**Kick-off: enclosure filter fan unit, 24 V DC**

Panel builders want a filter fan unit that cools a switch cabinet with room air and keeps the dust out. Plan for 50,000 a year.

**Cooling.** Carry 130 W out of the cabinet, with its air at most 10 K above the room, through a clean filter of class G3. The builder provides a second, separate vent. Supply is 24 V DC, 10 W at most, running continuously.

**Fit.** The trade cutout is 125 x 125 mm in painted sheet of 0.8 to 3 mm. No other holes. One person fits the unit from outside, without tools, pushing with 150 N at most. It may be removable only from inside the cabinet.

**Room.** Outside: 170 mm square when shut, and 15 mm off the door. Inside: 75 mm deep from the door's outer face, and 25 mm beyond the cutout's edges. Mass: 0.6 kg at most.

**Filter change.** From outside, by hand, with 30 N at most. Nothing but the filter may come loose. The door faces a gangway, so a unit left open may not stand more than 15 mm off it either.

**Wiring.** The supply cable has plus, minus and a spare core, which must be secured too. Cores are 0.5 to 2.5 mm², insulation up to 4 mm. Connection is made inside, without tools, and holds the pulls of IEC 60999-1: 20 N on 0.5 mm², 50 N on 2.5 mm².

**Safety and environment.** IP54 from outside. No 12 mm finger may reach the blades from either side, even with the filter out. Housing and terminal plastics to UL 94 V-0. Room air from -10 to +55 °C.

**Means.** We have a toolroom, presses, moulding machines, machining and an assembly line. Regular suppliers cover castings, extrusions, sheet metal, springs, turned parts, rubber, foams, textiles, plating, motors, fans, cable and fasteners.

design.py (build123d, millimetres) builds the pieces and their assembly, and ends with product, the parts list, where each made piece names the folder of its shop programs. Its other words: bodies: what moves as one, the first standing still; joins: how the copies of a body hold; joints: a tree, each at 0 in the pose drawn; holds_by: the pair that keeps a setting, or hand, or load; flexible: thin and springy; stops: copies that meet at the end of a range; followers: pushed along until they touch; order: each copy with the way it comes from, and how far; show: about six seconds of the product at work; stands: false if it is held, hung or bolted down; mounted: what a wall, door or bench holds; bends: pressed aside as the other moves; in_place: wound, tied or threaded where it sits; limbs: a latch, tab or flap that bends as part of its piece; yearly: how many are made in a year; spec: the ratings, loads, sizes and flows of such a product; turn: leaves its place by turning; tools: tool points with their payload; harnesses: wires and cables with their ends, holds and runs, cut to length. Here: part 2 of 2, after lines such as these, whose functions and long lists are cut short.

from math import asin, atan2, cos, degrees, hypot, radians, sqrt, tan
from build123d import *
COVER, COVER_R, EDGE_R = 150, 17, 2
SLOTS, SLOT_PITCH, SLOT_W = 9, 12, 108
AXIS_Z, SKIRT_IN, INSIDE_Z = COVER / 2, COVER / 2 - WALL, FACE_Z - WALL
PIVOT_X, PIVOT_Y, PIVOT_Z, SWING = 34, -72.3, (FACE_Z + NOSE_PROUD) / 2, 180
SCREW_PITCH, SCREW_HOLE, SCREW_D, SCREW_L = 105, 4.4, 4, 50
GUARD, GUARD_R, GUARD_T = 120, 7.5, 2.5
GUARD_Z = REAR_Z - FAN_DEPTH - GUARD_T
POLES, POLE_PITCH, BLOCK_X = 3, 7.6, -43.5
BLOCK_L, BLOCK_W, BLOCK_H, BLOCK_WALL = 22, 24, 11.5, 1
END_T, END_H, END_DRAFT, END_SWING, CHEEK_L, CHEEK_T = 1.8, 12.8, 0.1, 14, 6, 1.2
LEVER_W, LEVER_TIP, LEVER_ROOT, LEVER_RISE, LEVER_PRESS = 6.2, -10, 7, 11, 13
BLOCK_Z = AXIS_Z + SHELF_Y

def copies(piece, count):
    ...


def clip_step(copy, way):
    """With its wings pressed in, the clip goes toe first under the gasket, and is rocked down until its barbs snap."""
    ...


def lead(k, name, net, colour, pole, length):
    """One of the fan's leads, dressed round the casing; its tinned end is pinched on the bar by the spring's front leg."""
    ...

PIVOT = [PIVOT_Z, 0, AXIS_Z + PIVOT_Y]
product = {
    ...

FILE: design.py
    "harnesses": [lead(0, "Minus lead", "0V", "black", 2, 326), lead(1, "Plus lead", "+24V", "red", 0, 311)],
    "order": [
        {"put": ["Frame-1"]},
        {"put": ["Gasket-1"], "in_place": "poured"},
        clip_step("Wall clip-1", 1),
        clip_step("Wall clip-2", -1),
        {"put": ["Fan casing-1", "Fan rotor-1"], "from": [-1, 0, 0], "travel": 20},
        {"group": "terminal", "steps": [
            {"put": ["Terminal body-1"]},
            {"put": copies("Current bar", POLES), "from": [1, 0, 0], "travel": 25},
            {"put": copies("Clamp spring", POLES), "from": [1, 0, 0], "travel": 25},
            {"put": ["Terminal lid-1"], "turn": {"at": [BLOCK_X + BLOCK_L / 2, 0, BLOCK_Z + BLOCK_WALL], "axis": [0, 1, 0], "angle": END_SWING},
             "path": [[0.3, 0, 1.5], [25, 0, 0]]}]},
        {"group": "guard", "steps": [{"put": ["Guard-1"]}, {"put": ["@terminal"], "from": [1, 0, 0], "travel": 30}]},
        {"put": ["@guard"], "from": [-1, 0, 0], "travel": 35},
        {"put": copies("Screw", 4), "from": [-1, 0, 0], "travel": 55},
        {"put": ["Filter mat-1"], "from": [1, 0, 0], "travel": 20},
        {"put": ["Cover-1"], "turn": {"at": PIVOT, "axis": [0, 1, 0], "angle": 45}, "path": [[10, 0, -10]]},
    ],
    "show": [
        {"move": {"plus lever": LEVER_PRESS, "minus lever": LEVER_PRESS}, "seconds": 0.5},
        {"move": {"plus lever": 0, "minus lever": 0}, "seconds": 0.5},
        {"move": {"spin": 1080}, "seconds": 2.5, "steady": True},
        {"move": {"open": SWING}, "seconds": 1.5},
        {"move": {"open": 0}, "seconds": 1.5},
    ],
    "spec": {
        "size": [None, COVER, None], "grams": 500, "volts": 24, "amps": 0.3, "watts": 7, "ip": "IP54", "cooling": "AF",
        "mates": [["Frame-1", "cutout 125"], ["Fan casing-1", f"holes {SCREW_PITCH}"]],
        # A screwdriver frees the wings; the collar comes out straight, and the unit is then tilted so that the terminal passes last
        "swap": {"pull": [1, 0, 0], "grip": "Frame-1", "release": ["upper wings", "lower wings"], "live": False, "tools": True},
        "flows": [{"of": "air", "in": [INSIDE_Z, SLOT_W / 4, AXIS_Z], "out": [GUARD_Z + GUARD_T / 2, 15, AXIS_Z + 35]}],
    },
}
